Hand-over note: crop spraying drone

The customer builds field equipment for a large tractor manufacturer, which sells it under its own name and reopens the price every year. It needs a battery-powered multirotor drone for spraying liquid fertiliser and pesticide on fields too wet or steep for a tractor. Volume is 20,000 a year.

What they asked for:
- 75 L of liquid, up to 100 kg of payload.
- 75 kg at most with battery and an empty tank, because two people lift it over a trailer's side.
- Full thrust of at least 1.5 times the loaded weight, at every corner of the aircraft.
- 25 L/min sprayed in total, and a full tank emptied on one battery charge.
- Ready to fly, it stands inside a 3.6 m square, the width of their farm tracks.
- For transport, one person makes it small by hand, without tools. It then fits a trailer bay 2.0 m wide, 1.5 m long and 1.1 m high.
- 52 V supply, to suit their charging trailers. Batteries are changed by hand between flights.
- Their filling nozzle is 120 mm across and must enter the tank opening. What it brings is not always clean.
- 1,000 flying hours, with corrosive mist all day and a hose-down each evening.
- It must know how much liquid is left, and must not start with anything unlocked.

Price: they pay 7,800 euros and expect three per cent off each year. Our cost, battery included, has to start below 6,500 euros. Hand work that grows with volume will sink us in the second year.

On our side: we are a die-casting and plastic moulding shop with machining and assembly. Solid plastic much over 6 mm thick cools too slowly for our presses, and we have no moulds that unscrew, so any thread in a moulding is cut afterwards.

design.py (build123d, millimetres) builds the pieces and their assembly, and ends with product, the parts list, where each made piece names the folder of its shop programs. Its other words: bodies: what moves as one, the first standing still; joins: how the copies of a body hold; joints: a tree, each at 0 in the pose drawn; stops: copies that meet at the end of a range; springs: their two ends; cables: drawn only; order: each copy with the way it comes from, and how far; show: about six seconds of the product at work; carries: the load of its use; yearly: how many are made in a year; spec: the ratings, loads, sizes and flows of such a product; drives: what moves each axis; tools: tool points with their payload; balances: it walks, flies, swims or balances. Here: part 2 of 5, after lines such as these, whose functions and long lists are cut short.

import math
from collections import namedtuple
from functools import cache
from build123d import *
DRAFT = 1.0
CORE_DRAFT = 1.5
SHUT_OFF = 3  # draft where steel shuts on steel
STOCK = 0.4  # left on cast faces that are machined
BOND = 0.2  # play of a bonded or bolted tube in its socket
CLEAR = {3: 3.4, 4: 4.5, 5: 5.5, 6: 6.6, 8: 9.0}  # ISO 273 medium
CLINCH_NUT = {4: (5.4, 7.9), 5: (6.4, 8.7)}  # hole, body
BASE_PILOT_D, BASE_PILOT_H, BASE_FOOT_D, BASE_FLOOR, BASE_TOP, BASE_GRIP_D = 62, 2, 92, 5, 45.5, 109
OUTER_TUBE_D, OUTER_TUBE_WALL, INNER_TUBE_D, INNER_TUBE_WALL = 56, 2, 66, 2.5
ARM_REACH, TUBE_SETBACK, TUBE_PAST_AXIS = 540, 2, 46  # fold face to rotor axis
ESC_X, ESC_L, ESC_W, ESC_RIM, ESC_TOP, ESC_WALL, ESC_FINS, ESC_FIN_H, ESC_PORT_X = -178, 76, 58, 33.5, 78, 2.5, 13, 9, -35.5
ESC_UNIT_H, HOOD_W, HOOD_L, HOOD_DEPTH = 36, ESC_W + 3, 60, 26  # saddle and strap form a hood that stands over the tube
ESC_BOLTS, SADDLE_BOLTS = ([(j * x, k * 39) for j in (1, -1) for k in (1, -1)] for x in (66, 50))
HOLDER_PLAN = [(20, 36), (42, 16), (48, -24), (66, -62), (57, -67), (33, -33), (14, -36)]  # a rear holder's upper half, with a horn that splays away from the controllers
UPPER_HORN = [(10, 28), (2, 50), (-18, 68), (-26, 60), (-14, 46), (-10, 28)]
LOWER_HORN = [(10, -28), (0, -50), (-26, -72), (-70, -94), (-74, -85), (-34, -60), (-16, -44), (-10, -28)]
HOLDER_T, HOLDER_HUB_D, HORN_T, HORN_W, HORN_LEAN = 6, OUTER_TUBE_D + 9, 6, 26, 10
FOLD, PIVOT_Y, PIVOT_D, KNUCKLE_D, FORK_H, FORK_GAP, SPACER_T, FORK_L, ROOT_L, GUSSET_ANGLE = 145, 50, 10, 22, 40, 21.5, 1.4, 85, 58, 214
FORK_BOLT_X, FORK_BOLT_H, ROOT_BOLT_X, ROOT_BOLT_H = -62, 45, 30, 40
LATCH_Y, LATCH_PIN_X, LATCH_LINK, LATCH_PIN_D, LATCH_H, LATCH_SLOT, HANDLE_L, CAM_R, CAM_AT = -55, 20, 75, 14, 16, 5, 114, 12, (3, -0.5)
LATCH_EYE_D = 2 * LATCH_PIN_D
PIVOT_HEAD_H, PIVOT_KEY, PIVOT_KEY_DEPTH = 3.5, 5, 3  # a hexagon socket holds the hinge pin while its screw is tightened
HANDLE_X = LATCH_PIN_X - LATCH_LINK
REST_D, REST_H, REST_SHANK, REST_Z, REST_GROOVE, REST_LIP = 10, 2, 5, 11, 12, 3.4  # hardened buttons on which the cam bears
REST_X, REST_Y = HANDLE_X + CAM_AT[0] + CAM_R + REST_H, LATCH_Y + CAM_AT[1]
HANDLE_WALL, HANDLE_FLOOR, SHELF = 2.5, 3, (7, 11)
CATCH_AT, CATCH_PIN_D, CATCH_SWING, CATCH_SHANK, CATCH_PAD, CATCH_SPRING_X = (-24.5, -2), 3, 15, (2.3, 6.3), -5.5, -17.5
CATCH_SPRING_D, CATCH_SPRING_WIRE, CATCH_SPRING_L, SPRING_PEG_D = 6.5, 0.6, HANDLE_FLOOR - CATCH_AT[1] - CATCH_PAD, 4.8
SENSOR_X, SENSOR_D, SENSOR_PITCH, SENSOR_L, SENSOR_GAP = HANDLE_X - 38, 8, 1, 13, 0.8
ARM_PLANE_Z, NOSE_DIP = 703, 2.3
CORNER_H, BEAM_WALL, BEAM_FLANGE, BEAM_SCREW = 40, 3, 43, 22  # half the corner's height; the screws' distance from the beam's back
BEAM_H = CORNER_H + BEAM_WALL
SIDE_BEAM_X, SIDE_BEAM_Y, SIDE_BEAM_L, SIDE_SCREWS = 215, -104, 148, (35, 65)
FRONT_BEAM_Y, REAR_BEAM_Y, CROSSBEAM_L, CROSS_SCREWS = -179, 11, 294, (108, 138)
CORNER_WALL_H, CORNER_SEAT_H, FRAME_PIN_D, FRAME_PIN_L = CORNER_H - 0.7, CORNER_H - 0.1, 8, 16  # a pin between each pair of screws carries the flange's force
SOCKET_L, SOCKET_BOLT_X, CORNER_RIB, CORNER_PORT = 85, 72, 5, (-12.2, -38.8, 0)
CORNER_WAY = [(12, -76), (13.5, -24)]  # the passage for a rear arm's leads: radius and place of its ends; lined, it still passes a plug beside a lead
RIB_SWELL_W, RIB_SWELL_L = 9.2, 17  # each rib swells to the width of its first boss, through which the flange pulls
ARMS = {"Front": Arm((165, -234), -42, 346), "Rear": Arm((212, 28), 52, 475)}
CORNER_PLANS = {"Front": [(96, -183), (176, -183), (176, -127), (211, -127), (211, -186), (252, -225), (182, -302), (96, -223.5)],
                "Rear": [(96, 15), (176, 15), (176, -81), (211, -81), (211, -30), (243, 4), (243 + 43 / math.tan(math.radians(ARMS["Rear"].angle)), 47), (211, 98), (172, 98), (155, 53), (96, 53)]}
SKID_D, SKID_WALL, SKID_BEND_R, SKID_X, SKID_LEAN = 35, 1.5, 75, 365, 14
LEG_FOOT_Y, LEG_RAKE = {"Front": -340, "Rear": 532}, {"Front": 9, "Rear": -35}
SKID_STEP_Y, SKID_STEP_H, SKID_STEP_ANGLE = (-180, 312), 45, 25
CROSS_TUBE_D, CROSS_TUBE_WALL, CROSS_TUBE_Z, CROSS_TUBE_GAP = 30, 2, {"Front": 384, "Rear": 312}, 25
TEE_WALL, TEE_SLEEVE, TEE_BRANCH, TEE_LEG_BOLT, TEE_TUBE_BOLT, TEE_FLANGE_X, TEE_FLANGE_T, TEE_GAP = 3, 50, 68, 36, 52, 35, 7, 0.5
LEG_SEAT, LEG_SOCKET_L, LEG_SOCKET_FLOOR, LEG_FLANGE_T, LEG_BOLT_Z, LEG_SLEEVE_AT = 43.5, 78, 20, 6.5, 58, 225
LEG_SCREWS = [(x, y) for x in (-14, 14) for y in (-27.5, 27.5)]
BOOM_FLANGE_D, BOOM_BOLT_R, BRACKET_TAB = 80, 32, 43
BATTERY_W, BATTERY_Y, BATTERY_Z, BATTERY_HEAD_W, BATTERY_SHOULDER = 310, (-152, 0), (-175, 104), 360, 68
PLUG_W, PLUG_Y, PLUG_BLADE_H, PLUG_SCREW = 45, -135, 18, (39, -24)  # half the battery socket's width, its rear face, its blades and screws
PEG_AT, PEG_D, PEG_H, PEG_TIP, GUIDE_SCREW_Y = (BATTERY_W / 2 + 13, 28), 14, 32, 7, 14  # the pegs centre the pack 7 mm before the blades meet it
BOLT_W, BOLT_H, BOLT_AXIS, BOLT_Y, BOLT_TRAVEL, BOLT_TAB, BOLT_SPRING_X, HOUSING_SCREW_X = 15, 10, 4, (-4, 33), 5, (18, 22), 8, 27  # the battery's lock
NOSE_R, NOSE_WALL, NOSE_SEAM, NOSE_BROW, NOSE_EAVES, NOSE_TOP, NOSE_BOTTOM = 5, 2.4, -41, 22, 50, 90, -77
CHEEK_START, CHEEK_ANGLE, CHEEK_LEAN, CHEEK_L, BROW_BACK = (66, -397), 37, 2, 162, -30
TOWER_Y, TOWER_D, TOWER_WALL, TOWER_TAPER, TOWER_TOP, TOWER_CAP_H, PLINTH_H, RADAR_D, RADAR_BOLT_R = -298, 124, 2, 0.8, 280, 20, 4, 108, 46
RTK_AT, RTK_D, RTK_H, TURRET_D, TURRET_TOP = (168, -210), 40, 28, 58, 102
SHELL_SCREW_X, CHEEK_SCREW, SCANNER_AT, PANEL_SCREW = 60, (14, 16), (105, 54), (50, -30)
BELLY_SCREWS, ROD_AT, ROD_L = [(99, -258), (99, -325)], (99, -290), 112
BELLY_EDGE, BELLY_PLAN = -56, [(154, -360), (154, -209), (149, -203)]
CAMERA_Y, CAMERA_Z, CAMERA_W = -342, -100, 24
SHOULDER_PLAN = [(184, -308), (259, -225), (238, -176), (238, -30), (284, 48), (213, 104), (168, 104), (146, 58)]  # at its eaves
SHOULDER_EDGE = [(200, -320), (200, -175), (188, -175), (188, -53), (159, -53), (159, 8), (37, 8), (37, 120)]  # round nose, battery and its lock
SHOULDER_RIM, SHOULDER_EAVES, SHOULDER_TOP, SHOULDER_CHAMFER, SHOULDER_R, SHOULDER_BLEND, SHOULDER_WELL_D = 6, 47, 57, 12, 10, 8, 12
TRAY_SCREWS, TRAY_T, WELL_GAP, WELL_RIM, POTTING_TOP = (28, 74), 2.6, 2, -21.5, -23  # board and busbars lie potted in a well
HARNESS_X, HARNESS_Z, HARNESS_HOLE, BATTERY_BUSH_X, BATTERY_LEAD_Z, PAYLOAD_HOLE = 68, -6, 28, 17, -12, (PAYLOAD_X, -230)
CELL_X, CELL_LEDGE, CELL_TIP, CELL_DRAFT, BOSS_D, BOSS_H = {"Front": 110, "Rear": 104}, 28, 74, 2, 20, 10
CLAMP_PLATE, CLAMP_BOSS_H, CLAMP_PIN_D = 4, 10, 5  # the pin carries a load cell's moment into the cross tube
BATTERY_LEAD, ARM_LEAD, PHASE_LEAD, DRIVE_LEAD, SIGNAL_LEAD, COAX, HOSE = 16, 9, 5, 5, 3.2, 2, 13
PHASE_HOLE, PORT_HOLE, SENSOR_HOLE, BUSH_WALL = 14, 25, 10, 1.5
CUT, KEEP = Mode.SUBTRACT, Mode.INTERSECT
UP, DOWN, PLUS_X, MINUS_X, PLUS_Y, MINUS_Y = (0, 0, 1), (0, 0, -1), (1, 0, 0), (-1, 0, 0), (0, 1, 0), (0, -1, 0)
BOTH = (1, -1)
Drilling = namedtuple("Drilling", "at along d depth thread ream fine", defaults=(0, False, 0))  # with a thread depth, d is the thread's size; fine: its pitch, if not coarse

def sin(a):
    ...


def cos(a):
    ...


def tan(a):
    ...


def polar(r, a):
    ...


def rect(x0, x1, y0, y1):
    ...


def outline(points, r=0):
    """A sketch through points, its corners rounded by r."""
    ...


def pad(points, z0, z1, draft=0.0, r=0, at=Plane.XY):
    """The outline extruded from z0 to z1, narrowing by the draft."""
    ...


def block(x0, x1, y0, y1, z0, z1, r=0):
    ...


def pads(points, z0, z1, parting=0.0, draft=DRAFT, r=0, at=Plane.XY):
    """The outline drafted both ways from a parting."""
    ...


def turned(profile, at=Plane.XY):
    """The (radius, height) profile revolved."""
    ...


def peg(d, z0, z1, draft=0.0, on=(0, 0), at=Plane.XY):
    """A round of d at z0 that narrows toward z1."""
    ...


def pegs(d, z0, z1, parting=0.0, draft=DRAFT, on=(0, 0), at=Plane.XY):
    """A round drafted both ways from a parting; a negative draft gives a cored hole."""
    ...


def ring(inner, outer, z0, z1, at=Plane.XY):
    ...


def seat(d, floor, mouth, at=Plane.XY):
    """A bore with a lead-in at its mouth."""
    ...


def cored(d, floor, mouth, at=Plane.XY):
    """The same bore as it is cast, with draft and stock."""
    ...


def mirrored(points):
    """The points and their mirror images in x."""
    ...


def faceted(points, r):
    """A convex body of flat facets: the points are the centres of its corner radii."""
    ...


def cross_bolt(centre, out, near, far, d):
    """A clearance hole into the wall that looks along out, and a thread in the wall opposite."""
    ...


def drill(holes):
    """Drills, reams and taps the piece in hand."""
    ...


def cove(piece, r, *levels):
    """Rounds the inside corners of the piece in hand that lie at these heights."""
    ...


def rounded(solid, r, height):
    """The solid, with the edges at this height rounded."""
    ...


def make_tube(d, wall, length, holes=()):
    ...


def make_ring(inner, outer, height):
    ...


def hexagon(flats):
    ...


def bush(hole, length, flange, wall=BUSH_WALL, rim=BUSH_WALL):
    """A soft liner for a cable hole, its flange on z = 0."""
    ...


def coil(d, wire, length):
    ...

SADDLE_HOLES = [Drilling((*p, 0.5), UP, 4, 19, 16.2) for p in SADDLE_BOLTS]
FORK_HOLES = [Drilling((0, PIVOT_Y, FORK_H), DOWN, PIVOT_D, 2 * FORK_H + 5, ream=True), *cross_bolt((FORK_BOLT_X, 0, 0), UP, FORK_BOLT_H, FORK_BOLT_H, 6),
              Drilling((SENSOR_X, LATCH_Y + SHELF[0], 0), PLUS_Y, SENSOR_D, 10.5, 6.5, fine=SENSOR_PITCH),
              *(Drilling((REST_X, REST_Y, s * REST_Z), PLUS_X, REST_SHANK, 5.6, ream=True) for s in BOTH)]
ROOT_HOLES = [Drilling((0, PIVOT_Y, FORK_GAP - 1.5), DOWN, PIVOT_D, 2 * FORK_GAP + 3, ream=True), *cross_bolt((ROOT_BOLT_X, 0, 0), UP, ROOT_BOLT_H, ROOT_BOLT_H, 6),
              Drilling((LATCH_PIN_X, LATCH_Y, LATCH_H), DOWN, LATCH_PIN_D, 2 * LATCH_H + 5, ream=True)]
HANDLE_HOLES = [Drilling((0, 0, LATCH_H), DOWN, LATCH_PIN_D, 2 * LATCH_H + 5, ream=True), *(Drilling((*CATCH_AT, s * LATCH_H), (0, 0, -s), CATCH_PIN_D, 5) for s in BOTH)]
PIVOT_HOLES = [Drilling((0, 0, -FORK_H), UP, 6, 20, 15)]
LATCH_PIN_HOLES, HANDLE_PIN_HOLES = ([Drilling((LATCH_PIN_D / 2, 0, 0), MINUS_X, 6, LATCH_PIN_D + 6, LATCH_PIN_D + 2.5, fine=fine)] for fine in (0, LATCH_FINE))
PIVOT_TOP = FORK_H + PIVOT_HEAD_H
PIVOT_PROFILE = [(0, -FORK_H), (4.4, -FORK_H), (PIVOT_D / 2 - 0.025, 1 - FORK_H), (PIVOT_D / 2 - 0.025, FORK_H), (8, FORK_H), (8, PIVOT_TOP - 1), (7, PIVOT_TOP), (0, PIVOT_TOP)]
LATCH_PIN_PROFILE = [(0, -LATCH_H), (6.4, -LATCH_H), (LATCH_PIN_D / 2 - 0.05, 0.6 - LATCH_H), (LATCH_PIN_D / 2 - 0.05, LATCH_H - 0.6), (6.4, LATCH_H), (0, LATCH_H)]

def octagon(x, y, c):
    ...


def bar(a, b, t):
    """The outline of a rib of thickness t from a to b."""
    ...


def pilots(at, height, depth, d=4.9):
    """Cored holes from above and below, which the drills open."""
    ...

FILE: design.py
def make_grommet():
    return bush(PHASE_HOLE, BASE_FLOOR, PHASE_HOLE + 3)


def make_port_sleeve():
    return bush(PORT_HOLE, 12, PORT_HOLE + 4)


def make_inner_fold_liner():
    return bush(INNER_TUBE_D - 2 * INNER_TUBE_WALL, 8, INNER_TUBE_D, rim=TUBE_SETBACK - 0.2)


def make_outer_fold_liner():
    return bush(OUTER_TUBE_D - 2 * OUTER_TUBE_WALL, 8, OUTER_TUBE_D, rim=TUBE_SETBACK - 0.2)


def make_sensor_grommet():
    return bush(SENSOR_HOLE, 4, SENSOR_HOLE + 3, (SENSOR_HOLE - SIGNAL_LEAD) / 2)


def make_speed_controller():
    with BuildPart() as unit:
        add([block(-54, 54, -22, 22, 0, -15, 3), block(40, 54, -12, 12, -15, -ESC_UNIT_H, 2)])  # board and phase terminals
        add([peg(18, -15, -ESC_UNIT_H, on=(x, s * 10)) for x in (2, 24) for s in BOTH])  # capacitors
    return unit.part


def saddle_pins():
    """They core the bosses, and a relief for the gate mark on the case's rim."""
    return [*(peg(5.6, ESC_RIM, 15, DRAFT, p) for p in SADDLE_BOLTS), pad(rect(-27, 27, ESC_W - 3, ESC_W + 0.6), ESC_RIM, ESC_RIM - 0.3, 10)]


def make_controller_saddle(as_moulded=False):
    floor, (reach, side) = ESC_RIM - ESC_WALL, SADDLE_BOLTS[0]
    with BuildPart() as saddle:
        add(pad(octagon(ESC_L + 2, HOOD_W + 2, 11), ESC_RIM, floor, r=6))
        add([pad(rect(-reach, reach, y - 1.2, y + 1.2), floor, 0.5, 0.6) for y in (-side, side)])
        add([pad(rect(x - 1.2, x + 1.2, -side, side), floor, 0.5, 0.6) for x in (-reach - 3, -18, 18, reach + 3)])
        add([pad(rect(x - 1.2, x + 1.2, s * side, s * HOOD_W), floor, 0.5, 0.6) for x in range(-reach, reach + 1, 25) for s in BOTH])
        add([peg(10, floor, 0.5, 0.6, p) for p in SADDLE_BOLTS])
        cove(saddle.part, 0.8, floor)
        add([peg(OUTER_TUBE_D, -90, 90, at=Plane.YZ), peg(PORT_HOLE, floor, ESC_RIM, on=(ESC_PORT_X, 0)), *(peg(CLEAR[4], floor, ESC_RIM, on=p) for p in ESC_BOLTS)], mode=CUT)
        add([*saddle_pins(), *(peg(3.1, 0, 15, 0.6, p) for p in SADDLE_BOLTS)], mode=CUT)
        if not as_moulded:
            drill(SADDLE_HOLES)
    return saddle.part


def make_controller_strap():
    with BuildPart() as strap:
        add(peg(OUTER_TUBE_D + 6, -90, 90, at=Plane.YZ))
        add(pad(rect(-ESC_L, ESC_L, -50, 50), -0.5, -40, 2), mode=KEEP)
        add(pad(mirrored([(ESC_L - 1, -45), (ESC_L - 1, HOOD_W - 9), (ESC_L - 12, HOOD_W + 2)]), -0.5, -3.5, r=5))
        hood = pad(rect(-HOOD_L, HOOD_L, -10, HOOD_W), -3.5, -HOOD_DEPTH, DRAFT, 9)
        add(hood.cut(pad(rect(3 - HOOD_L, HOOD_L - 3, -7, HOOD_W - 3), -3.5, -HOOD_DEPTH, -DRAFT, 6)))
        cove(strap.part, 1, -3.5)
        add(peg(OUTER_TUBE_D, -90, 90, at=Plane.YZ), mode=CUT)
        add([pad([(-22, s * 7), (22, s * 7), (40, s * 22), (-40, s * 22)], -35, -10, 3, 3) for s in BOTH], mode=CUT)
        with Locations(*SADDLE_BOLTS):
            Hole(CLEAR[4] / 2)
    return strap.part


def holder_bore():
    return peg(OUTER_TUBE_D - 1.7, -12, 40, -0.55, at=Plane.YZ)


def make_front_blade_holder():
    with BuildPart() as holder:
        add(peg(HOLDER_HUB_D, -20, 20, at=Plane.YZ))
        add(pads(rect(-12, 12, -40, 40), -40, 40), mode=KEEP)
        add([pads(horn, -HORN_T / 2, HORN_T / 2, draft=2, r=3) for horn in (UPPER_HORN, LOWER_HORN)])
        add(holder_bore(), mode=CUT)
    return holder.part


def make_rear_blade_holder():
    """The folded blades are tied to its horns by rubber bands, which are left off"""
    _, heel, knee, tip = HOLDER_PLAN[:4]
    with BuildPart() as holder:
        add([pad(mirrored(HOLDER_PLAN), 0, HOLDER_T, 2, 3), peg(HOLDER_HUB_D, 0, 16, DRAFT)])
        ridge = [(heel[0] - 1, heel[1] - 4), (knee[0] - 1, knee[1]), (tip[0] - 2, tip[1] + 1)]
        horn = [*ridge, (ridge[2][0] - 5, ridge[2][1] - 3.5), *((x - HORN_T, y - 2) for x, y in ridge[1::-1])]
        add([pad([(s * x, y) for x, y in horn], HOLDER_T, HORN_W, 2, 2.5) for s in BOTH])
        add(peg(OUTER_TUBE_D - 1.3, 16, 0, 0.55), mode=CUT)
    return holder.part


def hinge_flange(x0, x1, reach):
    return pads(rect(x0, x1, -FORK_H, reach), -FORK_H, FORK_H, draft=0.8) & peg(100, -20, 20, at=Plane.YZ)


def latch_slot(x0, x1):
    """The room for the latch's stud, which a slide forms."""
    return pad(rect(x0 - 1.3, x1 + 1.3, -LATCH_SLOT - 1.1, LATCH_SLOT + 1.1), 95, -LATCH_Y - 7, CORE_DRAFT, at=Plane.XZ)


def fork_cores():
    return [cored(INNER_TUBE_D + BOND, -40, mouth, Plane.YZ) for mouth in (2, -FORK_L)]


def make_hinge_fork(as_cast=False):
    x, y = polar(52, GUSSET_ANGLE)
    lip, back, inner, outer = REST_X - REST_LIP, REST_X + 7.5, REST_Y + REST_GROOVE / 2, REST_Y - REST_GROOVE / 2
    with BuildPart() as fork:
        add([peg(INNER_TUBE_D + 7, -FORK_L, -1, at=Plane.YZ), hinge_flange(-6.5, 1, 42), pegs(KNUCKLE_D, -FORK_H, FORK_H, draft=0.8, on=(0, PIVOT_Y))])
        add([pads(bar((0, PIVOT_Y), (x, PIVOT_Y + y), 6), 2 - FORK_H, FORK_H - 2), pads(rect(-6, 0.9, 20, PIVOT_Y), 1 - FORK_H, FORK_H - 1, draft=0.8)])
        add(pegs(13.6, -FORK_BOLT_H, FORK_BOLT_H, on=(FORK_BOLT_X, 0)))
        add(pads([(REST_X, -30), (REST_X, -42), (lip + 0.4, inner + 3), (lip + 0.4, inner - 0.6), (REST_X - 0.6, inner - 1), (REST_X - 0.6, outer + 1), (lip, outer + 0.6), (lip, outer - 3),
                  (back, outer - 4), (-3, -39), (-3, -31), (back + 2, LATCH_Y - 0.5), (back, LATCH_Y - 0.5), (back, -30)], -LATCH_H, LATCH_H))  # the cam's seat, its lips and its strut
        add(pads([(-30, 20), (-30, SHELF[1]), (-46, SHELF[1]), (-46, SHELF[0]), (-25, SHELF[0]), (-22.5, SHELF[1] - 1), (-22.5, SHELF[1]), (-25.5, SHELF[1]), (-25.5, 20)],
                 -8, 8, draft=0.6, at=Plane.XY.shift_origin((HANDLE_X, LATCH_Y, 0))))  # the sensor's shelf, whose nose the safety catch hooks under
        add([latch_slot(-50, -8), *pilots((FORK_BOLT_X, 0), FORK_BOLT_H, 10), pegs(7, -FORK_H, FORK_H, draft=-CORE_DRAFT, on=(0, PIVOT_Y))], mode=CUT)
        if as_cast:
            add(fork_cores(), mode=CUT)
        else:
            add([seat(INNER_TUBE_D + BOND, 2, -FORK_L, Plane.YZ), block(0, 5, -60, PIVOT_Y - 11.5, -50, 50),
                 pad(rect(PIVOT_Y - 12.5, 80, -FORK_GAP, FORK_GAP), -13, 20, r=3, at=Plane.YZ), block(lip - 1, REST_X, outer, inner, -20, 20)], mode=CUT)
            drill(FORK_HOLES)
    return fork.part


def make_rest_button():
    with BuildPart() as button:
        add(turned([(0, -4), (REST_SHANK / 2 - 0.4, -4), (REST_SHANK / 2 + 0.015, -3.4), (REST_SHANK / 2 + 0.015, 0), (REST_D / 2, 0), (REST_D / 2, REST_H), (0, REST_H)]))
    return button.part


def root_cores():
    return [cored(OUTER_TUBE_D + BOND, 30, mouth, Plane.YZ) for mouth in (-2, ROOT_L)]


def make_arm_root(as_cast=False):
    high = FORK_GAP - 1.5
    with BuildPart() as root:
        add([peg(OUTER_TUBE_D + 8, 1, ROOT_L, at=Plane.YZ), hinge_flange(-1, 6.5, PIVOT_Y - 12), pegs(KNUCKLE_D, -high, high, on=(0, PIVOT_Y))])
        add([pads(rect(0.2, 6.2, 30, PIVOT_Y), -high, high), pads(bar((0, PIVOT_Y), (42, 22), 6), -high, high)])
        add(pads(rect(0, 20, -9, -3), -12, 12, at=Plane(Pos(0, PIVOT_Y) * Rot(0, 0, GUSSET_ANGLE - FOLD))))  # the toe stops a folded rear arm
        add([pegs(13.6, -ROOT_BOLT_H, ROOT_BOLT_H, on=(ROOT_BOLT_X, 0)), pegs(LATCH_EYE_D, -LATCH_H, LATCH_H, on=(LATCH_PIN_X, LATCH_Y))])
        add([pads(bar((LATCH_PIN_X, LATCH_Y), (x, -25), 5), -LATCH_H, LATCH_H) for x in (10, 48)])
        add([latch_slot(5, LATCH_PIN_X + 3), *pilots((ROOT_BOLT_X, 0), ROOT_BOLT_H, 10),
             *(pegs(d - 2, -high, high, draft=-2, on=p) for p, d in (((0, PIVOT_Y), PIVOT_D), ((LATCH_PIN_X, LATCH_Y), LATCH_PIN_D)))], mode=CUT)
        if as_cast:
            add(root_cores(), mode=CUT)
        else:
            add([seat(OUTER_TUBE_D + BOND, -2, ROOT_L, Plane.YZ), block(-5, 0, -60, PIVOT_Y - 11.5, -50, 50)], mode=CUT)
            drill(ROOT_HOLES)
    return root.part


def make_hinge_pin():
    with BuildPart() as pin:
        add(turned(PIVOT_PROFILE))
        add(pad(hexagon(PIVOT_KEY), PIVOT_TOP, PIVOT_TOP - PIVOT_KEY_DEPTH), mode=CUT)
        drill(PIVOT_HOLES)
    return pin.part


def make_hinge_spacer():
    return make_ring(PIVOT_D + 0.3, KNUCKLE_D - 3, SPACER_T)


def make_washer_m6():
    return make_ring(6.4, 18, 1.6)


def handle_cores():
    """The slot for the stud; the channel, with the window in the grip and the one whose ends stop the safety catch."""
    rest, wide, (x, y) = -LATCH_Y - INNER_TUBE_D / 2, LATCH_H - HANDLE_WALL, CATCH_AT
    swung = CATCH_SHANK[1] / cos(CATCH_SWING) + (HANDLE_FLOOR + HANDLE_WALL - y) * tan(CATCH_SWING)
    channel = pad([(-13, -45), (-13, HANDLE_FLOOR), (-52, HANDLE_FLOOR), (-96, rest - 6), (-99, rest - 2.5), (-103, rest - 2.5),
                   (-HANDLE_L - 1, rest - 10.7), (-HANDLE_L - 1, -45)], -wide, wide)
    windows = [pad(rect(-90, -60, -8, 8), 45, -22, r=5, at=Plane.XZ), block(x + CATCH_SHANK[0], x + swung, 0, 8, -4.5, 4.5)]
    spring_peg = peg(SPRING_PEG_D, -HANDLE_FLOOR, 2 - HANDLE_FLOOR, 10, (x + CATCH_SPRING_X, 0), Plane.XZ)
    return [pad(rect(-18, 18, -4.6, 4.6), 45, -8, CORE_DRAFT, at=Plane.YZ), channel.fuse(*windows).cut(spring_peg)]


def make_latch_handle(as_cast=False):
    rest, under = -LATCH_Y - INNER_TUBE_D / 2, HANDLE_FLOOR + HANDLE_WALL
    with BuildPart() as handle:
        add(peg(2 * CAM_R, -LATCH_H, LATCH_H, on=CAM_AT))
        add(pad([(0, -11), (-7, -7.5), (-12, -7), (-50, -7), (-104, rest - 8), (-HANDLE_L, rest - 11), (-HANDLE_L, rest - 7), (-104, rest), (-98, rest), (-95, rest - 3.5),
                 (-52, under), (-11, under), (0, 10)], -LATCH_H, LATCH_H))
        add([*handle_cores(), peg(LATCH_PIN_D - 2, -LATCH_H, LATCH_H)], mode=CUT)
        if not as_cast:
            drill(HANDLE_HOLES)
    return handle.part


def make_safety_catch():
    """A rocker about its pin: a thumb on its pad draws the tooth from under the fork's shelf, and the tooth's ramp lets the handle shut."""
    wide, (front, back), tooth = LATCH_H - HANDLE_WALL - 0.3, CATCH_SHANK, SHELF[1] + 0.5 - CATCH_AT[1]
    with BuildPart() as catch:
        add(pads([(-3.6, 3), (-3.6, CATCH_PAD), (-27, CATCH_PAD), (-27, CATCH_PAD - 3), (0, CATCH_PAD - 3), (4.4, -3), (4.4, 3)], -wide, wide, draft=0.55, r=1))
        add(pads([(front, -1), (front, tooth), (0, tooth), (0, tooth + 0.9), (back - 1.4, tooth + 4), (back, tooth - 0.5), (back, 2), (4, -1)], -4, 4, draft=0.55))
        add(peg(SPRING_PEG_D, 0.5 - CATCH_PAD, -CATCH_PAD - 2, 10, (CATCH_SPRING_X, 0), Plane.XZ))
        add(pegs(CATCH_PIN_D + 0.2, -wide, wide, draft=-0.55), mode=CUT)
    return catch.part


def make_catch_spring():
    return coil(CATCH_SPRING_D, CATCH_SPRING_WIRE, CATCH_SPRING_L)


def cross_pin(holes):
    with BuildPart() as pin:
        add(turned(LATCH_PIN_PROFILE))
        drill(holes)
    return pin.part


def make_latch_pin():
    return cross_pin(LATCH_PIN_HOLES)


def make_handle_pin():
    return cross_pin(HANDLE_PIN_HOLES)


LATCH_STUD_END, LATCH_HEX_END, LATCH_FLATS = LATCH_LINK / 2 + 3.5, 19, 7


def make_latch_stud():
    with BuildPart() as stud:
        Cylinder(3, 2 * LATCH_STUD_END)
        add(pad(hexagon(LATCH_FLATS), -LATCH_HEX_END, LATCH_HEX_END))
    return stud.part


def make_arm_sensor():
    with BuildPart() as sensor:
        add(peg(SENSOR_D, 0, SENSOR_L))
    return sensor.part


# ---------------------------------------------------------------- centre frame and landing gear
FRAME = Pos(0, 0, ARM_PLANE_Z) * Rot(NOSE_DIP, 0, 0)


def handed(point, side):
    return Vector(side * tuple(point)[0], *tuple(point)[1:])


def hoop_point(y, rise, side=1):
    return Vector(side * (SKID_X - rise * sin(SKID_LEAN)), y, SKID_D / 2 + rise * cos(SKID_LEAN))


def leg_axis(end, side=1):
    foot = hoop_point(LEG_FOOT_Y[end], 0, side)
    return foot, (hoop_point(LEG_FOOT_Y[end] + tan(LEG_RAKE[end]), 1, side) - foot).normalized()


def tee_plane(end, side=1):
    """Where a cross tube meets a leg: x runs inboard, y up the leg."""
    foot, way = leg_axis(end, side)
    inboard = Vector(-side, 0, 0)
    return Plane(foot + way * ((CROSS_TUBE_Z[end] - foot.Z) / way.Z), inboard, inboard.cross(way))


def leg_planes(end, side=1):
    """Where a leg meets the underside of its corner: the socket's axes (z down the leg), and its flange's."""
    foot, way = leg_axis(end, side)
    under = Plane(FRAME).offset(-LEG_SEAT)
    top = foot + way * ((under.origin - foot).dot(under.z_dir) / way.dot(under.z_dir))
    across = under.z_dir.cross(way).normalized()
    return Plane(top, way.cross(across), -way), Plane(top, under.z_dir.cross(across), -under.z_dir)


def arm_place(end, side=1):
    (x, y), angle, _ = ARMS[end]
    return FRAME * Pos(side * x, y, 0) * Rot(0, 0, angle if side > 0 else 180 - angle)


def beam_screws(end):
    """Where the beams are screwed to a right-hand corner."""
    s, back = (-1, FRONT_BEAM_Y) if end == "Front" else (1, REAR_BEAM_Y)
    return [*((x, back + s * BEAM_SCREW) for x in CROSS_SCREWS), *((SIDE_BEAM_X - BEAM_SCREW, SIDE_BEAM_Y + s * y) for y in SIDE_SCREWS)]


def beam_pins(end):
    a, b, c, d = map(Vector, beam_screws(end))
    return [tuple((a + b) / 2)[:2], tuple((c + d) / 2)[:2]]


def on_corner(end, points, place=FRAME):
    """The points in a corner's own axes."""
    return [tuple((arm_place(end).inverse() * place * Pos(*p)).position)[:2] for p in points]


def corner_bosses(end, stock=0.0):
    """Place and half length of the bosses for the beams and the leg."""
    return [*((p, CORNER_SEAT_H + stock) for p in on_corner(end, beam_screws(end))), *((p, LEG_SEAT) for p in on_corner(end, LEG_SCREWS, leg_planes(end)[1].location))]


def corner_ribs(end):
    """They lead the arm's moment from the socket along each beam's row of screws."""
    cross, _, side, _ = beam_screws(end)
    return [(cross, (side[0] + 8, cross[1])), (side, (side[0], cross[1] + (-42 if end == "Front" else 22)))]


def rib_swells(end):
    """Outlines of the ribs where they swell, from the pin's boss toward the socket."""
    stations = ((-12, CORNER_RIB + 2), (-3, RIB_SWELL_W), (3, RIB_SWELL_W), (RIB_SWELL_L, CORNER_RIB - 1))
    half = [(x, wide / 2) for x, wide in stations]
    places = [Plane(screw, Vector(screw) - Vector(pin), UP) for screw, pin in zip(beam_screws(end)[1::2], beam_pins(end))]
    return [[tuple(at.from_local_coords(p))[:2] for p in (*half, *((x, -y) for x, y in half[::-1]))] for at in places]


def corner_holes(end):
    holes = [Drilling((*p, s * h), (0, 0, -s), 5, 17, 13) for p, h in corner_bosses(end) for s in BOTH]
    holes += [Drilling((*p, s * CORNER_SEAT_H), (0, 0, -s), FRAME_PIN_D, FRAME_PIN_L + 1) for p in on_corner(end, beam_pins(end)) for s in BOTH]
    return [*holes, *cross_bolt((SOCKET_BOLT_X, 0, 0), UP, FORK_BOLT_H, FORK_BOLT_H, 6), *[Drilling(CORNER_PORT, PLUS_Y, PORT_HOLE, 26)] * (end == "Front")]


def corner_core(end):
    """The socket, and the way for the harness behind it."""
    way = [(0, -24), (30, -24)] if end == "Front" else [(0, CORNER_WAY[0][1]), *CORNER_WAY, (30, -24)]
    mouth = (INNER_TUBE_D + BOND) / 2 - STOCK
    return turned([*way, (30.5, STOCK), (mouth - SOCKET_L * tan(1.1), STOCK), (mouth, SOCKET_L), (0, SOCKET_L)], Plane.YZ)


def corner(end, as_cast=False):
    """Alike above and below, so that one casting serves left and right."""
    at = Plane(arm_place(end).inverse() * FRAME)
    inner = [tuple(e.position_at(0))[:2] for e in outline(CORNER_PLANS[end]).outer_wire().offset_2d(-3, Kind.INTERSECTION).order_edges()]
    bosses, pins, high = corner_bosses(end, STOCK * as_cast), on_corner(end, beam_pins(end)), CORNER_SEAT_H + STOCK * as_cast
    with BuildPart() as part:
        add(pads(CORNER_PLANS[end], -CORNER_WALL_H, CORNER_WALL_H, draft=0.8, r=5, at=at))
        add([pad(inner, s * CORNER_H, s * 1.5, CORE_DRAFT, 3, at) for s in BOTH], mode=CUT)
        add(turned([(0, -27.5), (33.5, -26.5), (INNER_TUBE_D / 2 + 3.5, -2), (INNER_TUBE_D / 2 + 3.5, SOCKET_L), (0, SOCKET_L)], Plane.YZ))
        add([pegs(13.6, -FORK_BOLT_H, FORK_BOLT_H, on=(SOCKET_BOLT_X, 0)), *(pegs(9.4, -h, h, draft=0.6, on=p) for p, h in bosses)])
        add([pegs(FRAME_PIN_D + 6, -high, high, draft=0.6, on=p) for p in pins])
        wall = at * outline(CORNER_PLANS[end]).outer_wire().offset_2d(-2, Kind.INTERSECTION)
        add([pads(bar(p, tuple(wall.closest_points(Vector(p))[0])[:2], 3.4), 2 - CORNER_H, CORNER_H - 2, draft=0.8) for p, _ in corner_bosses(end) if abs(p[1]) > 40 or p[0] < -30])
        add([pads(bar(a, b, CORNER_RIB), -CORNER_WALL_H, CORNER_WALL_H, draft=0.8, at=at) for a, b in corner_ribs(end)])
        add([pads(swell, -CORNER_WALL_H, CORNER_WALL_H, draft=0.8, at=at) for swell in rib_swells(end)])
        add([corner_core(end), *pilots((SOCKET_BOLT_X, 0), FORK_BOLT_H, 10), *(pin for p, h in bosses for pin in pilots(p, h, 7, 4))], mode=CUT)
        add([pegs(FRAME_PIN_D - 2.6, -high, high, draft=-CORE_DRAFT, on=p) for p in pins], mode=CUT)
        if not as_cast:
            add(seat(INNER_TUBE_D + BOND, 0, SOCKET_L, Plane.YZ), mode=CUT)
            drill(corner_holes(end))
    return part.part


def make_front_corner():
    return corner("Front")


def make_rear_corner():
    return corner("Rear")


def make_corner_liner():
    """It lines the tapered passage, out past the corner's slanting wall."""
    (tip, start), (root, end) = CORNER_WAY
    with BuildPart() as liner:
        add(turned([(tip - 1, start + 1.5), (tip + 0.2, start + 1.5), (root + 0.2, end), (root + 2, end), (root + 1.6, end + BUSH_WALL), (root, end + BUSH_WALL), (root - 1, end)]))
    return liner.part


def inner_tube(end):
    length = ARMS[end].length
    holes = [Drilling((x, 0, INNER_TUBE_D / 2), DOWN, 6.1, INNER_TUBE_D + 4) for x in (SOCKET_BOLT_X, length + FORK_BOLT_X)]
    holes.append(Drilling((length + SENSOR_X, -INNER_TUBE_D / 2, 0), PLUS_Y, SENSOR_HOLE, 8))
    return make_tube(INNER_TUBE_D, INNER_TUBE_WALL, length - TUBE_SETBACK, holes)


def make_front_inner_tube():
    return inner_tube("Front")


def make_rear_inner_tube():
    return inner_tube("Rear")


BEAM_HALF = [(0, BEAM_H), (BEAM_FLANGE, BEAM_H), (BEAM_FLANGE, CORNER_H + 1), (BEAM_FLANGE - 3, CORNER_H), (BEAM_WALL, CORNER_H)]  # its tips lead the corners in
BEAM_SECTION = [*((y, -z) for y, z in BEAM_HALF), *BEAM_HALF[::-1]]


def flange_holes(distances, faces=BOTH, d=CLEAR[5]):
    return [Drilling((x * k, BEAM_SCREW, s * BEAM_H), (0, 0, -s), d, 7) for x in distances for k in BOTH for s in faces]


def joint_holes(distances):
    return [*flange_holes(distances), *flange_holes([sum(distances) / 2], d=FRAME_PIN_D)]


BEAM_BUSHES = mirrored([(BATTERY_BUSH_X, BATTERY_LEAD_Z), (HARNESS_X, HARNESS_Z)])
SIDE_BEAM_HOLES = [*joint_holes(SIDE_SCREWS), *flange_holes([GUIDE_SCREW_Y], [1], CLINCH_NUT[5][0])]
REAR_BEAM_HOLES = [*joint_holes(CROSS_SCREWS), *flange_holes([HOUSING_SCREW_X], [1], CLINCH_NUT[5][0])]
FRONT_BEAM_HOLES = [*joint_holes(CROSS_SCREWS), *flange_holes(TRAY_SCREWS, [-1]), *flange_holes([SHELL_SCREW_X], [1], CLINCH_NUT[4][0]),
                    *(Drilling((x, 0, z), PLUS_Y, HARNESS_HOLE, 13) for x, z in BEAM_BUSHES), *(Drilling((x, 0, z), PLUS_Y, CLEAR[5], 6) for x, z in mirrored([PLUG_SCREW]))]


def beam(length, holes):
    with BuildPart() as part:
        extrude(Plane.YZ * outline(BEAM_SECTION), length / 2, both=True)
        drill(holes)
    return part.part


def make_side_beam():
    return beam(SIDE_BEAM_L, SIDE_BEAM_HOLES)


def make_front_crossbeam():
    return beam(CROSSBEAM_L, FRONT_BEAM_HOLES)


def make_clinch_nut(d):
    shank, body = CLINCH_NUT[d]
    with BuildPart() as nut:
        add([ring(d, shank, -0.9, 0), ring(d, body, 0, 2)])
    return nut.part


def make_harness_bush():
    return bush(HARNESS_HOLE, BEAM_WALL, HARNESS_HOLE + 4)


def make_rear_crossbeam():
    return beam(CROSSBEAM_L, REAR_BEAM_HOLES)


def skid_corners(side):
    run = SKID_STEP_H / tan(SKID_STEP_ANGLE)
    (a, b), tops = SKID_STEP_Y, [leg_planes(end, side)[0].from_local_coords((0, 0, LEG_SOCKET_FLOOR)) for end in ARMS]
    low = [(LEG_FOOT_Y["Front"], 0), (a, 0), (a + run, SKID_STEP_H), (b - run, SKID_STEP_H), (b, 0), (LEG_FOOT_Y["Rear"], 0)]
    return [tops[0], *(hoop_point(*p, side) for p in low), tops[1]]


def skid_holes(side):
    holes = []
    for end in ARMS:
        socket, tee = leg_planes(end, side)[0], tee_plane(end, side)
        for centre, out in ((socket.from_local_coords((0, 0, LEG_BOLT_Z)), socket.x_dir), *((tee.origin + leg_axis(end, side)[1] * s * TEE_LEG_BOLT, tee.z_dir) for s in BOTH)):
            holes.append(Drilling(tuple(centre + out * SKID_D / 2), tuple(-out), 5.3, SKID_D + 3))
    return holes


def skid(side):
    corners = skid_corners(side)
    with BuildPart() as hoop:
        with BuildLine() as path:
            FilletPolyline(*corners, radius=SKID_BEND_R)
        with BuildSketch(Plane(corners[0], z_dir=corners[1] - corners[0])):
            Circle(SKID_D / 2)
            Circle(SKID_D / 2 - SKID_WALL, mode=CUT)
        sweep(path=path.wire())
        drill(skid_holes(side))
    return hoop.part


def make_right_skid():
    return skid(1)


def make_left_skid():
    return skid(-1)


def cross_tube_length(end):
    return round(2 * (tee_plane(end).origin.X - CROSS_TUBE_GAP))

def cross_tube_holes(end):
    """For the tees' bolts and the load cells' pins."""
    tee = tee_plane(end)
    rows = ((tee.origin.X - TEE_TUBE_BOLT, Vector(UP), 5.3), (CELL_X[end], Vector(0, tee.y_dir.Y, tee.z_dir.Y), CLAMP_PIN_D))
    return [Drilling(tuple(Vector(cross_tube_length(end) / 2 + s * reach, 0, 0) + out * CROSS_TUBE_D / 2), tuple(-out), d, CROSS_TUBE_D + 3) for reach, out, d in rows for s in BOTH]


def make_front_cross_tube():
    return make_tube(CROSS_TUBE_D, CROSS_TUBE_WALL, cross_tube_length("Front"), cross_tube_holes("Front"))


def make_rear_cross_tube():
    return make_tube(CROSS_TUBE_D, CROSS_TUBE_WALL, cross_tube_length("Rear"), cross_tube_holes("Rear"))


def tee_leg(end):
    """The leg's axis, as z, in a tee's own axes."""
    way, at = leg_axis(end)[1], tee_plane(end)
    return Plane((0, 0, 0), UP, (way.dot(at.x_dir), way.dot(at.y_dir), 0))


def tee_bolts(end):
    """Centre and height of the bosses on the cross tube and on the leg."""
    return [((TEE_TUBE_BOLT, 0), CROSS_TUBE_D / 2 + 4), *((tuple(tee_leg(end).z_dir * s * TEE_LEG_BOLT)[:2], SKID_D / 2 + 4) for s in BOTH)]


def tee_cores(end):
    """The beds of the leg and of the cross tube."""
    return [peg(SKID_D, -90, 90, at=tee_leg(end)), peg(CROSS_TUBE_D, -90 * (end == "Rear"), 120, at=Plane.YZ)]


def tee_half(end, hand, as_cast=False):
    """One of the two shells that clamp leg and cross tube; the other is its mirror image."""
    leg = tee_leg(end)
    along = Plane((0, 0, 0), leg.z_dir, UP)
    with BuildPart() as part:
        add(peg(SKID_D + 2 * TEE_WALL, -60, 60, at=leg) & pad(rect(-TEE_SLEEVE, TEE_SLEEVE, -40, 40), TEE_GAP, 30, 2, at=along))
        add(peg(CROSS_TUBE_D + 2 * TEE_WALL, 2 - TEE_FLANGE_X if end == "Rear" else 0, 90, at=Plane.YZ) & pad(rect(-60, TEE_BRANCH, -40, 40), TEE_GAP, 30, 2))
        x, y, _ = leg.z_dir * (TEE_SLEEVE - 4)
        add(pad([(x, y), (x + 19, y - 5), (TEE_BRANCH - 6, 17), (TEE_BRANCH - 6, -17), (19 - x, -y - 3), (-x, -y)], TEE_GAP, TEE_WALL, 3))
        add([peg(12, TEE_GAP, h, 2, p) for p, h in tee_bolts(end)])
        if end == "Rear":
            add(peg(BOOM_FLANGE_D, -TEE_FLANGE_X, 0, at=Plane.YZ) & pad(rect(-60, TEE_FLANGE_T - TEE_FLANGE_X, -50, 50), TEE_GAP, 45, DRAFT))
        add([*tee_cores(end), *(peg(CLEAR[5], h, 10, 1.5, p) for p, h in tee_bolts(end))], mode=CUT)
        if hand < 0:
            mirror(about=Plane.XY, mode=Mode.REPLACE)
        if end == "Rear" and not as_cast:
            drill(rear_tee_holes(hand))
    return part.part


def rear_tee_holes(hand):
    """For a boom's bracket, on either side of the aircraft."""
    a, b = (BOOM_BOLT_R * abs(way.Y) for way in (tee_plane("Rear").y_dir, tee_plane("Rear").z_dir))
    return [Drilling((-TEE_FLANGE_X, s * y, hand * z), PLUS_X, 5, TEE_FLANGE_T + 3.2, TEE_FLANGE_T + 1.6) for y, z in ((a, b), (b, a)) for s in BOTH]


def make_front_tee_shell_a():
    return tee_half("Front", 1)


def make_front_tee_shell_b():
    return tee_half("Front", -1)


def make_rear_tee_shell_a():
    return tee_half("Rear", 1)


def make_rear_tee_shell_b():
    return tee_half("Rear", -1)


def leg_flange(end):
    socket, flange = leg_planes(end)
    return Plane(socket.location.inverse() * flange.location)


def leg_socket_holes(end):
    at = leg_flange(end)
    return [*(Drilling(tuple(at.from_local_coords(p)), tuple(at.z_dir), CLEAR[5], 10) for p in LEG_SCREWS), *cross_bolt((0, 0, LEG_BOLT_Z), PLUS_X, 22.5, 26, 5)]


def leg_socket_hollow():
    return peg(SKID_D + 1, -18, LEG_SOCKET_FLOOR - 3, 2)


def leg_socket(end, as_cast=False):
    at = leg_flange(end)
    reach, rise = 24.5 / at.z_dir.Z + 3, LEG_FLANGE_T / at.z_dir.Z
    with BuildPart() as part:
        add([peg(SKID_D + 9, -25, LEG_SOCKET_L, 0.8), pad(rect(-26.9, 23.3, -5.2, 5.2), -25, LEG_SOCKET_L, 0.6, 2)])
        split(bisect_by=at)
        loft([at * outline(rect(-reach - 2, reach, -35, 35), 12), Pos(0, 0, rise) * (at * outline(rect(-reach - 1.7, reach - 0.3, -34.88, 34.88), 11.9))])
        add([leg_socket_hollow(), cored(SKID_D + BOND, LEG_SOCKET_FLOOR + STOCK, LEG_SOCKET_L)], mode=CUT)
        if not as_cast:
            add(seat(SKID_D + BOND, LEG_SOCKET_FLOOR, LEG_SOCKET_L), mode=CUT)
            drill(leg_socket_holes(end))
    return part.part


def make_front_leg_socket():
    return leg_socket("Front")


def make_rear_leg_socket():
    return leg_socket("Rear")


PLUG_BLADES, PLUG_DATA_PINS = (-36, -28, -20, -12, 12, 20, 28, 36), [(x, PLUG_Y - 8) for x in (-3, 3)]


def plug_blades():
    top = PLUG_BLADE_H
    return [pad([(x - 1, 0), (x + 1, 0), (x + 1, top - 3), (x + 0.2, top), (x - 0.2, top), (x - 1, top - 3)], 3 - PLUG_Y, 14 - PLUG_Y, at=Plane.XZ) for x in PLUG_BLADES]


def make_battery():
    (y0, y1), (z0, z1), w = BATTERY_Y, BATTERY_Z, BATTERY_W / 2
    with BuildPart() as pack:
        add([block(-w, w, y0, y1, z0, BATTERY_SHOULDER, 24), block(-BATTERY_HEAD_W / 2, BATTERY_HEAD_W / 2, y0, y1, BATTERY_SHOULDER, z1, 14)])
        add(block(-w, w, y0 - 4, y1 + 4, z0, z0 + 16, 20))
        add([block(-110, 110, y, y + 42, z1 - 28, z1, 8) for y in (y0 + 22, y1 - 64)], mode=CUT)  # either side of the handle
        add([block(-PLUG_W - 1, PLUG_W + 1, y0 - 5, PLUG_Y + 1, z0, 0), block(-40, 40, y1, y1 + 5, z0, z0 + 16)], mode=CUT)
        add([block(x - 1.5, x + 1.5, PLUG_Y - 15, PLUG_Y - 2, 0, PLUG_BLADE_H + 1) for x in PLUG_BLADES], mode=CUT)  # their sprung jaws float
        add([*(peg(3, 0, 11, on=p) for p in PLUG_DATA_PINS), block(-BOLT_W - 2, BOLT_W + 2, BOLT_Y[0] - 1.5, y1, BEAM_H - 0.5, BEAM_H + BOLT_H + 2)], mode=CUT)
        add([block(x - 3, x + 3, y - 3, y + 3, z0 + 30, -55) for x in (*range(-120, -55, 12), *range(60, 125, 12)) for y in (y0, y1)], mode=CUT)  # cooling ducts
        add([seat(PEG_D + 0.4, BATTERY_SHOULDER + PEG_H + 1, BATTERY_SHOULDER, Plane((x, SIDE_BEAM_Y + s * y, 0))) for x, y in mirrored([PEG_AT]) for s in BOTH], mode=CUT)
        add(peg(16, z1, z1 + 2, on=(140, (y0 + y1) / 2)))  # switch
    return pack.part


BATTERY_SOCKET_HOLES = [Drilling((x, FRONT_BEAM_Y, z), PLUS_Y, 5, 15, 12) for x, z in mirrored([PLUG_SCREW])]


def make_battery_socket():
    with BuildPart() as socket:
        add([block(-PLUG_W, PLUG_W, FRONT_BEAM_Y, PLUG_Y, -36, 0, 3), *plug_blades(), *(peg(2, 0, 10, 3, p) for p in PLUG_DATA_PINS)])
        drill(BATTERY_SOCKET_HOLES)
    return socket.part


GUIDE_SCREWS = [(SIDE_BEAM_X - BEAM_SCREW, s * GUIDE_SCREW_Y) for s in BOTH]


def guide_rooms():
    """Under the seat, and in the pegs."""
    cores = [peg(PEG_D - 5.4, BATTERY_SHOULDER - 4, BATTERY_SHOULDER + PEG_H - 6, 2.5, (PEG_AT[0], s * PEG_AT[1])) for s in BOTH]
    roof = BATTERY_SHOULDER - 2.8
    return [rounded(pad(rect(BATTERY_W / 2 + 3.8, BATTERY_HEAD_W / 2 + 3.2, -45.2, 45.2), BEAM_H, roof, DRAFT, 2), 1.4, roof), *cores]


def make_battery_guide():
    edge, r = BATTERY_HEAD_W / 2, PEG_D / 2
    with BuildPart() as guide:
        add([pad(rect(BATTERY_W / 2 + 1, edge + 6, -48, 48), BEAM_H, BATTERY_SHOULDER, DRAFT, 4), block(edge + 2, SIDE_BEAM_X, -26, 26, BEAM_H, BEAM_H + 3, 3)])
        with Locations(*((PEG_AT[0], s * PEG_AT[1], BATTERY_SHOULDER) for s in BOTH)):
            add(turned([(0, 0), (r, 0), (r - 0.24, PEG_H - PEG_TIP), (2, PEG_H), (0, PEG_H)]))
        add([*guide_rooms(), *(peg(CLEAR[5], BEAM_H, BEAM_H + 3, on=p) for p in GUIDE_SCREWS)], mode=CUT)
    return guide.part


def bolt_pockets():
    return [rounded(pad(rect(s * 1.5, s * (BOLT_W - 3), *span), 0, BOLT_H - 3, 2, 1.8), 1.2, BOLT_H - 3) for s in BOTH for span in ((0.6, 13), (15.5, 30))]


def make_battery_bolt():
    """The falling pack pushes it back by its ramp; its square underside then locks the pack until a thumb draws the tab."""
    tip, back = BOLT_Y
    with BuildPart() as bolt:
        add([pads(rect(-BOLT_W, BOLT_W, tip, back), 0, BOLT_H, BOLT_AXIS, 0.55), pad(rect(-10, 10, *BOLT_TAB), BOLT_H, BOLT_H + 22, 0.55)])
        add([peg(SPRING_PEG_D, 0.5 - back, -back - 3, 10, (s * BOLT_SPRING_X, BOLT_AXIS), Plane.XZ) for s in BOTH])
        add([pad([(tip, BOLT_AXIS), (0.4, BOLT_H), (tip, BOLT_H)], -BOLT_W, BOLT_W, at=Plane.YZ), *bolt_pockets()], mode=CUT)
    return bolt.part


HOUSING_SCREWS = mirrored([(HOUSING_SCREW_X, REAR_BEAM_Y + BEAM_SCREW)])


def housing_rooms():
    """The bolt's way, and a pocket for each spring."""
    wide, back, roof = BOLT_W + 0.75, BOLT_Y[1], BOLT_H + 0.25
    return [pad(rect(-wide, wide, -5, back + BOLT_TRAVEL + 1), 0, roof, SHUT_OFF),
            *(pad(rect(x - 3.8, x + 3.8, back, back + CATCH_SPRING_L + 0.1), 0, roof - 2, DRAFT) for x in (BOLT_SPRING_X, -BOLT_SPRING_X))]


def make_bolt_housing():
    end, roof = BOLT_Y[1] + CATCH_SPRING_L + 3, BOLT_H + 3
    with BuildPart() as housing:
        add([pad(rect(-BOLT_W - 3.5, BOLT_W + 3.5, 1, end), 0, roof, 2, 2), pad(rect(-HOUSING_SCREW_X - 7, HOUSING_SCREW_X + 7, REAR_BEAM_Y + 1, end + 5), 0, 3, 2, 4)])
        add([*housing_rooms(), pad(rect(-10.5, 10.5, BOLT_TAB[0], BOLT_TAB[1] + BOLT_TRAVEL), BOLT_H, roof, -2)], mode=CUT)
        add([peg(CLEAR[5], 0, 3, on=p) for p in HOUSING_SCREWS], mode=CUT)
    return housing.part


# ---------------------------------------------------------------- nose
CHEEK = Plane((*CHEEK_START, NOSE_SEAM), (*polar(1, CHEEK_ANGLE), 0), (*polar(cos(CHEEK_LEAN), CHEEK_ANGLE - 90), sin(CHEEK_LEAN)))


def on_cheek(along, z):
    return tuple(CHEEK.from_local_coords((along, (z - NOSE_SEAM) / cos(CHEEK_LEAN))))


def cheek_face(at, side):
    """A place on the outside of a cheek."""
    return Plane(handed(CHEEK.from_local_coords((*at, NOSE_R)), side), handed(CHEEK.x_dir, side) * side, handed(CHEEK.z_dir, side))


BROW = on_cheek(BROW_BACK, NOSE_BROW)
NOSE_CORNERS = mirrored([BROW, on_cheek(0, NOSE_SEAM), on_cheek(CHEEK_L, NOSE_SEAM), on_cheek(CHEEK_L, NOSE_EAVES), (192, -182, NOSE_EAVES), (198, -178, NOSE_SEAM),
                         *((x, y, NOSE_TOP - NOSE_R) for x, y in ((46, -364), (84, -275), (78, -184))),
                         *((x, y, NOSE_BOTTOM + NOSE_R) for x, y in ((54, -372), (82, -305), (68, -246)))])
RADAR_BOLTS = [polar(RADAR_BOLT_R, 45 + 90 * k) for k in range(4)]
SCANNER_SCREWS = [(x, 0) for x in (-18, 18)]
UPPER_SHELL_HOLES = [*(Drilling(tuple(cheek_face(CHEEK_SCREW, s).origin), tuple(-cheek_face(CHEEK_SCREW, s).z_dir), CLEAR[4], 5) for s in BOTH),
                     *(Drilling(tuple(cheek_face(SCANNER_AT, -1).from_local_coords(p)), tuple(-cheek_face(SCANNER_AT, -1).z_dir), d, 7)
                       for p, d in (*((p, CLEAR[4]) for p in SCANNER_SCREWS), ((0, 0), 10))),
                     Drilling((0, TOWER_Y, TURRET_TOP + 1), DOWN, 20, 20)]
PANEL = Plane((0, *on_cheek(0, NOSE_SEAM)[1:]), PLUS_X, Vector(PLUS_X).cross(Vector(BROW) - Vector(on_cheek(0, NOSE_SEAM)))).offset(NOSE_R)  # the front panel's face
PANEL_HOLES = [Drilling(tuple(PANEL.from_local_coords((x, z - NOSE_SEAM))), tuple(-PANEL.z_dir), CLEAR[4], 5) for x, z in mirrored([PANEL_SCREW])]
SHELL_WELLS = [(s * SHELL_SCREW_X, FRONT_BEAM_Y - BEAM_SCREW) for s in BOTH]


def below_seam():
    """The seam runs under the cheeks and over the front panel."""
    return pad(mirrored([(BROW[0] + 2.7, NOSE_BROW), (CHEEK_START[0] + 2.7, NOSE_SEAM), (300, NOSE_SEAM), (300, -200)]), 100, 500, at=Plane.XZ)


def frame_clearance():
    """Room for the frame's corners; under them the belly ends in a blunt edge."""
    room = pads(mirrored([(86, -224), (230, -353), (230, -150)]), BELLY_EDGE - 4, BEAM_H + 6, NOSE_SEAM, SHUT_OFF)
    return room.cut(pad(mirrored(BELLY_PLAN), BELLY_EDGE - 4, BELLY_EDGE, SHUT_OFF))


def shell_clearance():
    return frame_clearance().cut(*(peg(24, BEAM_H, 60, on=p) for p in SHELL_WELLS))


def upper_shell_form(inset):
    """The upper shell's outside, or its inside."""
    with BuildPart() as form:
        add(faceted(NOSE_CORNERS, NOSE_R - inset))
        turret = peg(TURRET_D - 2 * inset, NOSE_EAVES - 4, TURRET_TOP - inset, 3)
        with Locations(*mirrored([RTK_AT])):
            add(turret.fillet(NOSE_R - inset, turret.edges().sort_by(Axis.Z)[-1:]))
        add(peg(TOWER_D - 2 * TOWER_WALL - 1.3 - 2 * inset, NOSE_TOP - 4, NOSE_TOP + PLINTH_H - inset, 2, (0, TOWER_Y)))
        add([peg(13 + 2 * inset, BEAM_H + NOSE_WALL - inset, NOSE_TOP + 1, -DRAFT, p) for p in SHELL_WELLS], mode=CUT)
    return form.part


def make_upper_shell(as_moulded=False):
    with BuildPart() as shell:
        add(upper_shell_form(0))
        add(upper_shell_form(NOSE_WALL), mode=CUT)
        add(below_seam(), mode=CUT)
        add(shell_clearance(), mode=CUT)
        top = NOSE_TOP + PLINTH_H
        add([peg(CLEAR[4], top, top - NOSE_WALL, on=(x, TOWER_Y + y)) for x, y in RADAR_BOLTS], mode=CUT)
        add([peg(d, TURRET_TOP, TURRET_TOP - NOSE_WALL, on=(s * (RTK_AT[0] - x), RTK_AT[1])) for s in BOTH for x, d in ((0, CLEAR[4]), (12, 7))], mode=CUT)
        add([peg(CLEAR[4], BEAM_H, BEAM_H + NOSE_WALL, on=p) for p in SHELL_WELLS], mode=CUT)
        if not as_moulded:
            drill(UPPER_SHELL_HOLES)
    return shell.part


def lower_shell_form(inset):
    with BuildPart() as form:
        add(faceted(NOSE_CORNERS, NOSE_R - inset))
        add([peg(10.5 + 2 * inset, -CORNER_H - NOSE_WALL + inset, NOSE_BOTTOM - 1, -DRAFT, p) for p in mirrored(BELLY_SCREWS)], mode=CUT)
    return form.part


def make_lower_shell(as_moulded=False):
    with BuildPart() as shell:
        add(lower_shell_form(0))
        add(lower_shell_form(NOSE_WALL), mode=CUT)
        add(below_seam().fuse(block(-110, 110, -340, -248, NOSE_SEAM - 5, 0)), mode=KEEP)  # the screws' wells rise to the nose frame
        add(frame_clearance(), mode=CUT)
        holes = [*((p, 12) for p in mirrored([ROD_AT])), *((p, CLEAR[4]) for p in mirrored([(CAMERA_W + 6, CAMERA_Y)])), ((0, CAMERA_Y), 10), (PAYLOAD_HOLE, 27)]
        add([peg(d, NOSE_BOTTOM, NOSE_SEAM - 5, SHUT_OFF, p) for p, d in holes], mode=CUT)
        add([peg(CLEAR[4], -CORNER_H, -CORNER_H - NOSE_WALL, on=p) for p in mirrored(BELLY_SCREWS)], mode=CUT)
        add([block(x - 1.5, x + 1.5, -305, -275, NOSE_BOTTOM, NOSE_BOTTOM + 3) for x in range(-32, 33, 8)], mode=CUT)  # vents
        if not as_moulded:
            drill(PANEL_HOLES)
    return shell.part


def shoulder_screws():
    """A corner's leg bosses are free on its upper side: the outermost one in front, and two behind."""
    front, rear = (sorted(tuple((FRAME.inverse() * leg_planes(end)[1].location * Pos(*p)).position)[:2] for p in LEG_SCREWS) for end in ARMS)
    return [front[-1], rear[0], rear[-1]]


def shoulder_form(inset):
    """The outside of both shoulders as one body, or their inside."""
    def section(z, out):
        edges = outline(mirrored(SHOULDER_PLAN)).outer_wire().offset_2d(out, Kind.INTERSECTION).order_edges() if out else outline(mirrored(SHOULDER_PLAN)).edges()
        corners = [min((e @ 0 for e in edges), key=lambda c: (c - Vector(p)).length) for p in mirrored(SHOULDER_PLAN)]
        return (Plane.XY.offset(z) * outline([(c.X, c.Y) for c in corners], SHOULDER_R - inset / 2)).outer_wire()

    eaves, lean = SHOULDER_EAVES - 0.4 * inset, (SHOULDER_EAVES - SHOULDER_RIM) * tan(SHUT_OFF)
    with BuildPart() as form:
        add(Solid.make_loft([section(SHOULDER_RIM, lean - inset), section(eaves, -inset), section(SHOULDER_TOP - inset, -SHOULDER_CHAMFER - 0.4 * inset)], ruled=True))
        for height in (eaves, SHOULDER_TOP - inset):
            add(rounded(form.solid(), SHOULDER_BLEND - inset, height), mode=Mode.REPLACE)
        add([peg(SHOULDER_WELL_D + 2 * inset, LEG_SEAT + NOSE_WALL - inset, SHOULDER_TOP + 1, -SHUT_OFF, p) for p in shoulder_screws()], mode=CUT)
    return form.part


def shoulder_arches():
    """Where the arms' sockets pass the skirt."""
    return [FRAME.inverse() * arm_place(end) * peg(INNER_TUBE_D + 9, 40, 200, at=Plane.YZ) for end in ARMS]


def make_right_shoulder():
    with BuildPart() as cover:
        add(shoulder_form(0))
        add(shoulder_form(NOSE_WALL), mode=CUT)
        add(pad([*SHOULDER_EDGE, (320, 120), (320, -320)], SHOULDER_TOP, SHOULDER_RIM, -DRAFT, r=3), mode=KEEP)
        add([*shoulder_arches(), *(peg(CLEAR[5] + 0.5, LEG_SEAT, LEG_SEAT + NOSE_WALL, on=p) for p in shoulder_screws())], mode=CUT)
    return cover.part


def make_left_shoulder():
    with BuildPart() as cover:
        add(make_right_shoulder())
        mirror(about=Plane.YZ, mode=Mode.REPLACE)
    return cover.part


def radome_room():
    return peg(TOWER_D - 2 * TOWER_WALL, 0, TOWER_TOP - TOWER_CAP_H - NOSE_TOP, TOWER_TAPER)


def make_radome():
    with BuildPart() as radome:
        add(peg(TOWER_D, 0, TOWER_TOP - TOWER_CAP_H - NOSE_TOP, TOWER_TAPER))
        add(radome_room(), mode=CUT)
    return radome.part


TOWER_CAP_R = TOWER_D / 2 - (TOWER_TOP - TOWER_CAP_H - NOSE_TOP) * tan(TOWER_TAPER)
TOWER_SCREW_Z = 8


def tower_cap_form(inset):
    r, h, floor = TOWER_CAP_R - inset, TOWER_CAP_H - inset, TOWER_SCREW_Z - inset
    with BuildPart() as form:
        add(turned([(0, 0), (r, 0), (r - 0.3, h - 7 + inset / 2), (r - 5 + inset / 2, h), (0, h)]))
        fillet(form.edges().filter_by(GeomType.CIRCLE).filter_by_position(Axis.Z, 1, TOWER_CAP_H + 1), 3.5 - inset)
        notch = rounded(pad(rect(RADAR_BOLT_R - 5.5 - inset, 70, -5.5 - inset, 5.5 + inset), TOWER_CAP_H + 1, floor, 2, 5 + inset), 1 + inset, floor)
        with PolarLocations(0, 4, 45):
            add(notch, mode=CUT)
    return form.part


def make_tower_cap():
    with BuildPart() as cap:
        add(tower_cap_form(0))
        add(tower_cap_form(TOWER_WALL), mode=CUT)
        with Locations(*RADAR_BOLTS):
            Hole(CLEAR[4] / 2)
    return cap.part


RADAR_H = TOWER_TOP - TOWER_CAP_H + TOWER_SCREW_Z - TOWER_WALL - NOSE_TOP - PLINTH_H
RADAR_HOLES = [Drilling((*p, z), way, 4, 12, 10) for p in RADAR_BOLTS for z, way in ((0, UP), (RADAR_H, DOWN))]
ANTENNA_HOLES = [Drilling((0, 0, 0), UP, 4, 12, 10)]
SCANNER_HOLES = [Drilling((*p, 0), UP, 4, 12, 10) for p in SCANNER_SCREWS]
GIMBAL_HOLES = [Drilling((s * (CAMERA_W + 6), 0, NOSE_BOTTOM - CAMERA_Z), DOWN, 4, 12, 10) for s in BOTH]


def make_tower_radar():
    with BuildPart() as radar:
        add([peg(RADAR_D, 0, 24), peg(RADAR_D, RADAR_H - 14, RADAR_H), block(-44, 44, -14, 14, 24, RADAR_H - 14, 4)])
        drill(RADAR_HOLES)
    return radar.part


def make_positioning_antenna():
    with BuildPart() as antenna:
        add(peg(RTK_D, 0, RTK_H, 3))
        fillet(antenna.edges().sort_by(Axis.Z)[-1], 3)
        drill(ANTENNA_HOLES)
    return antenna.part
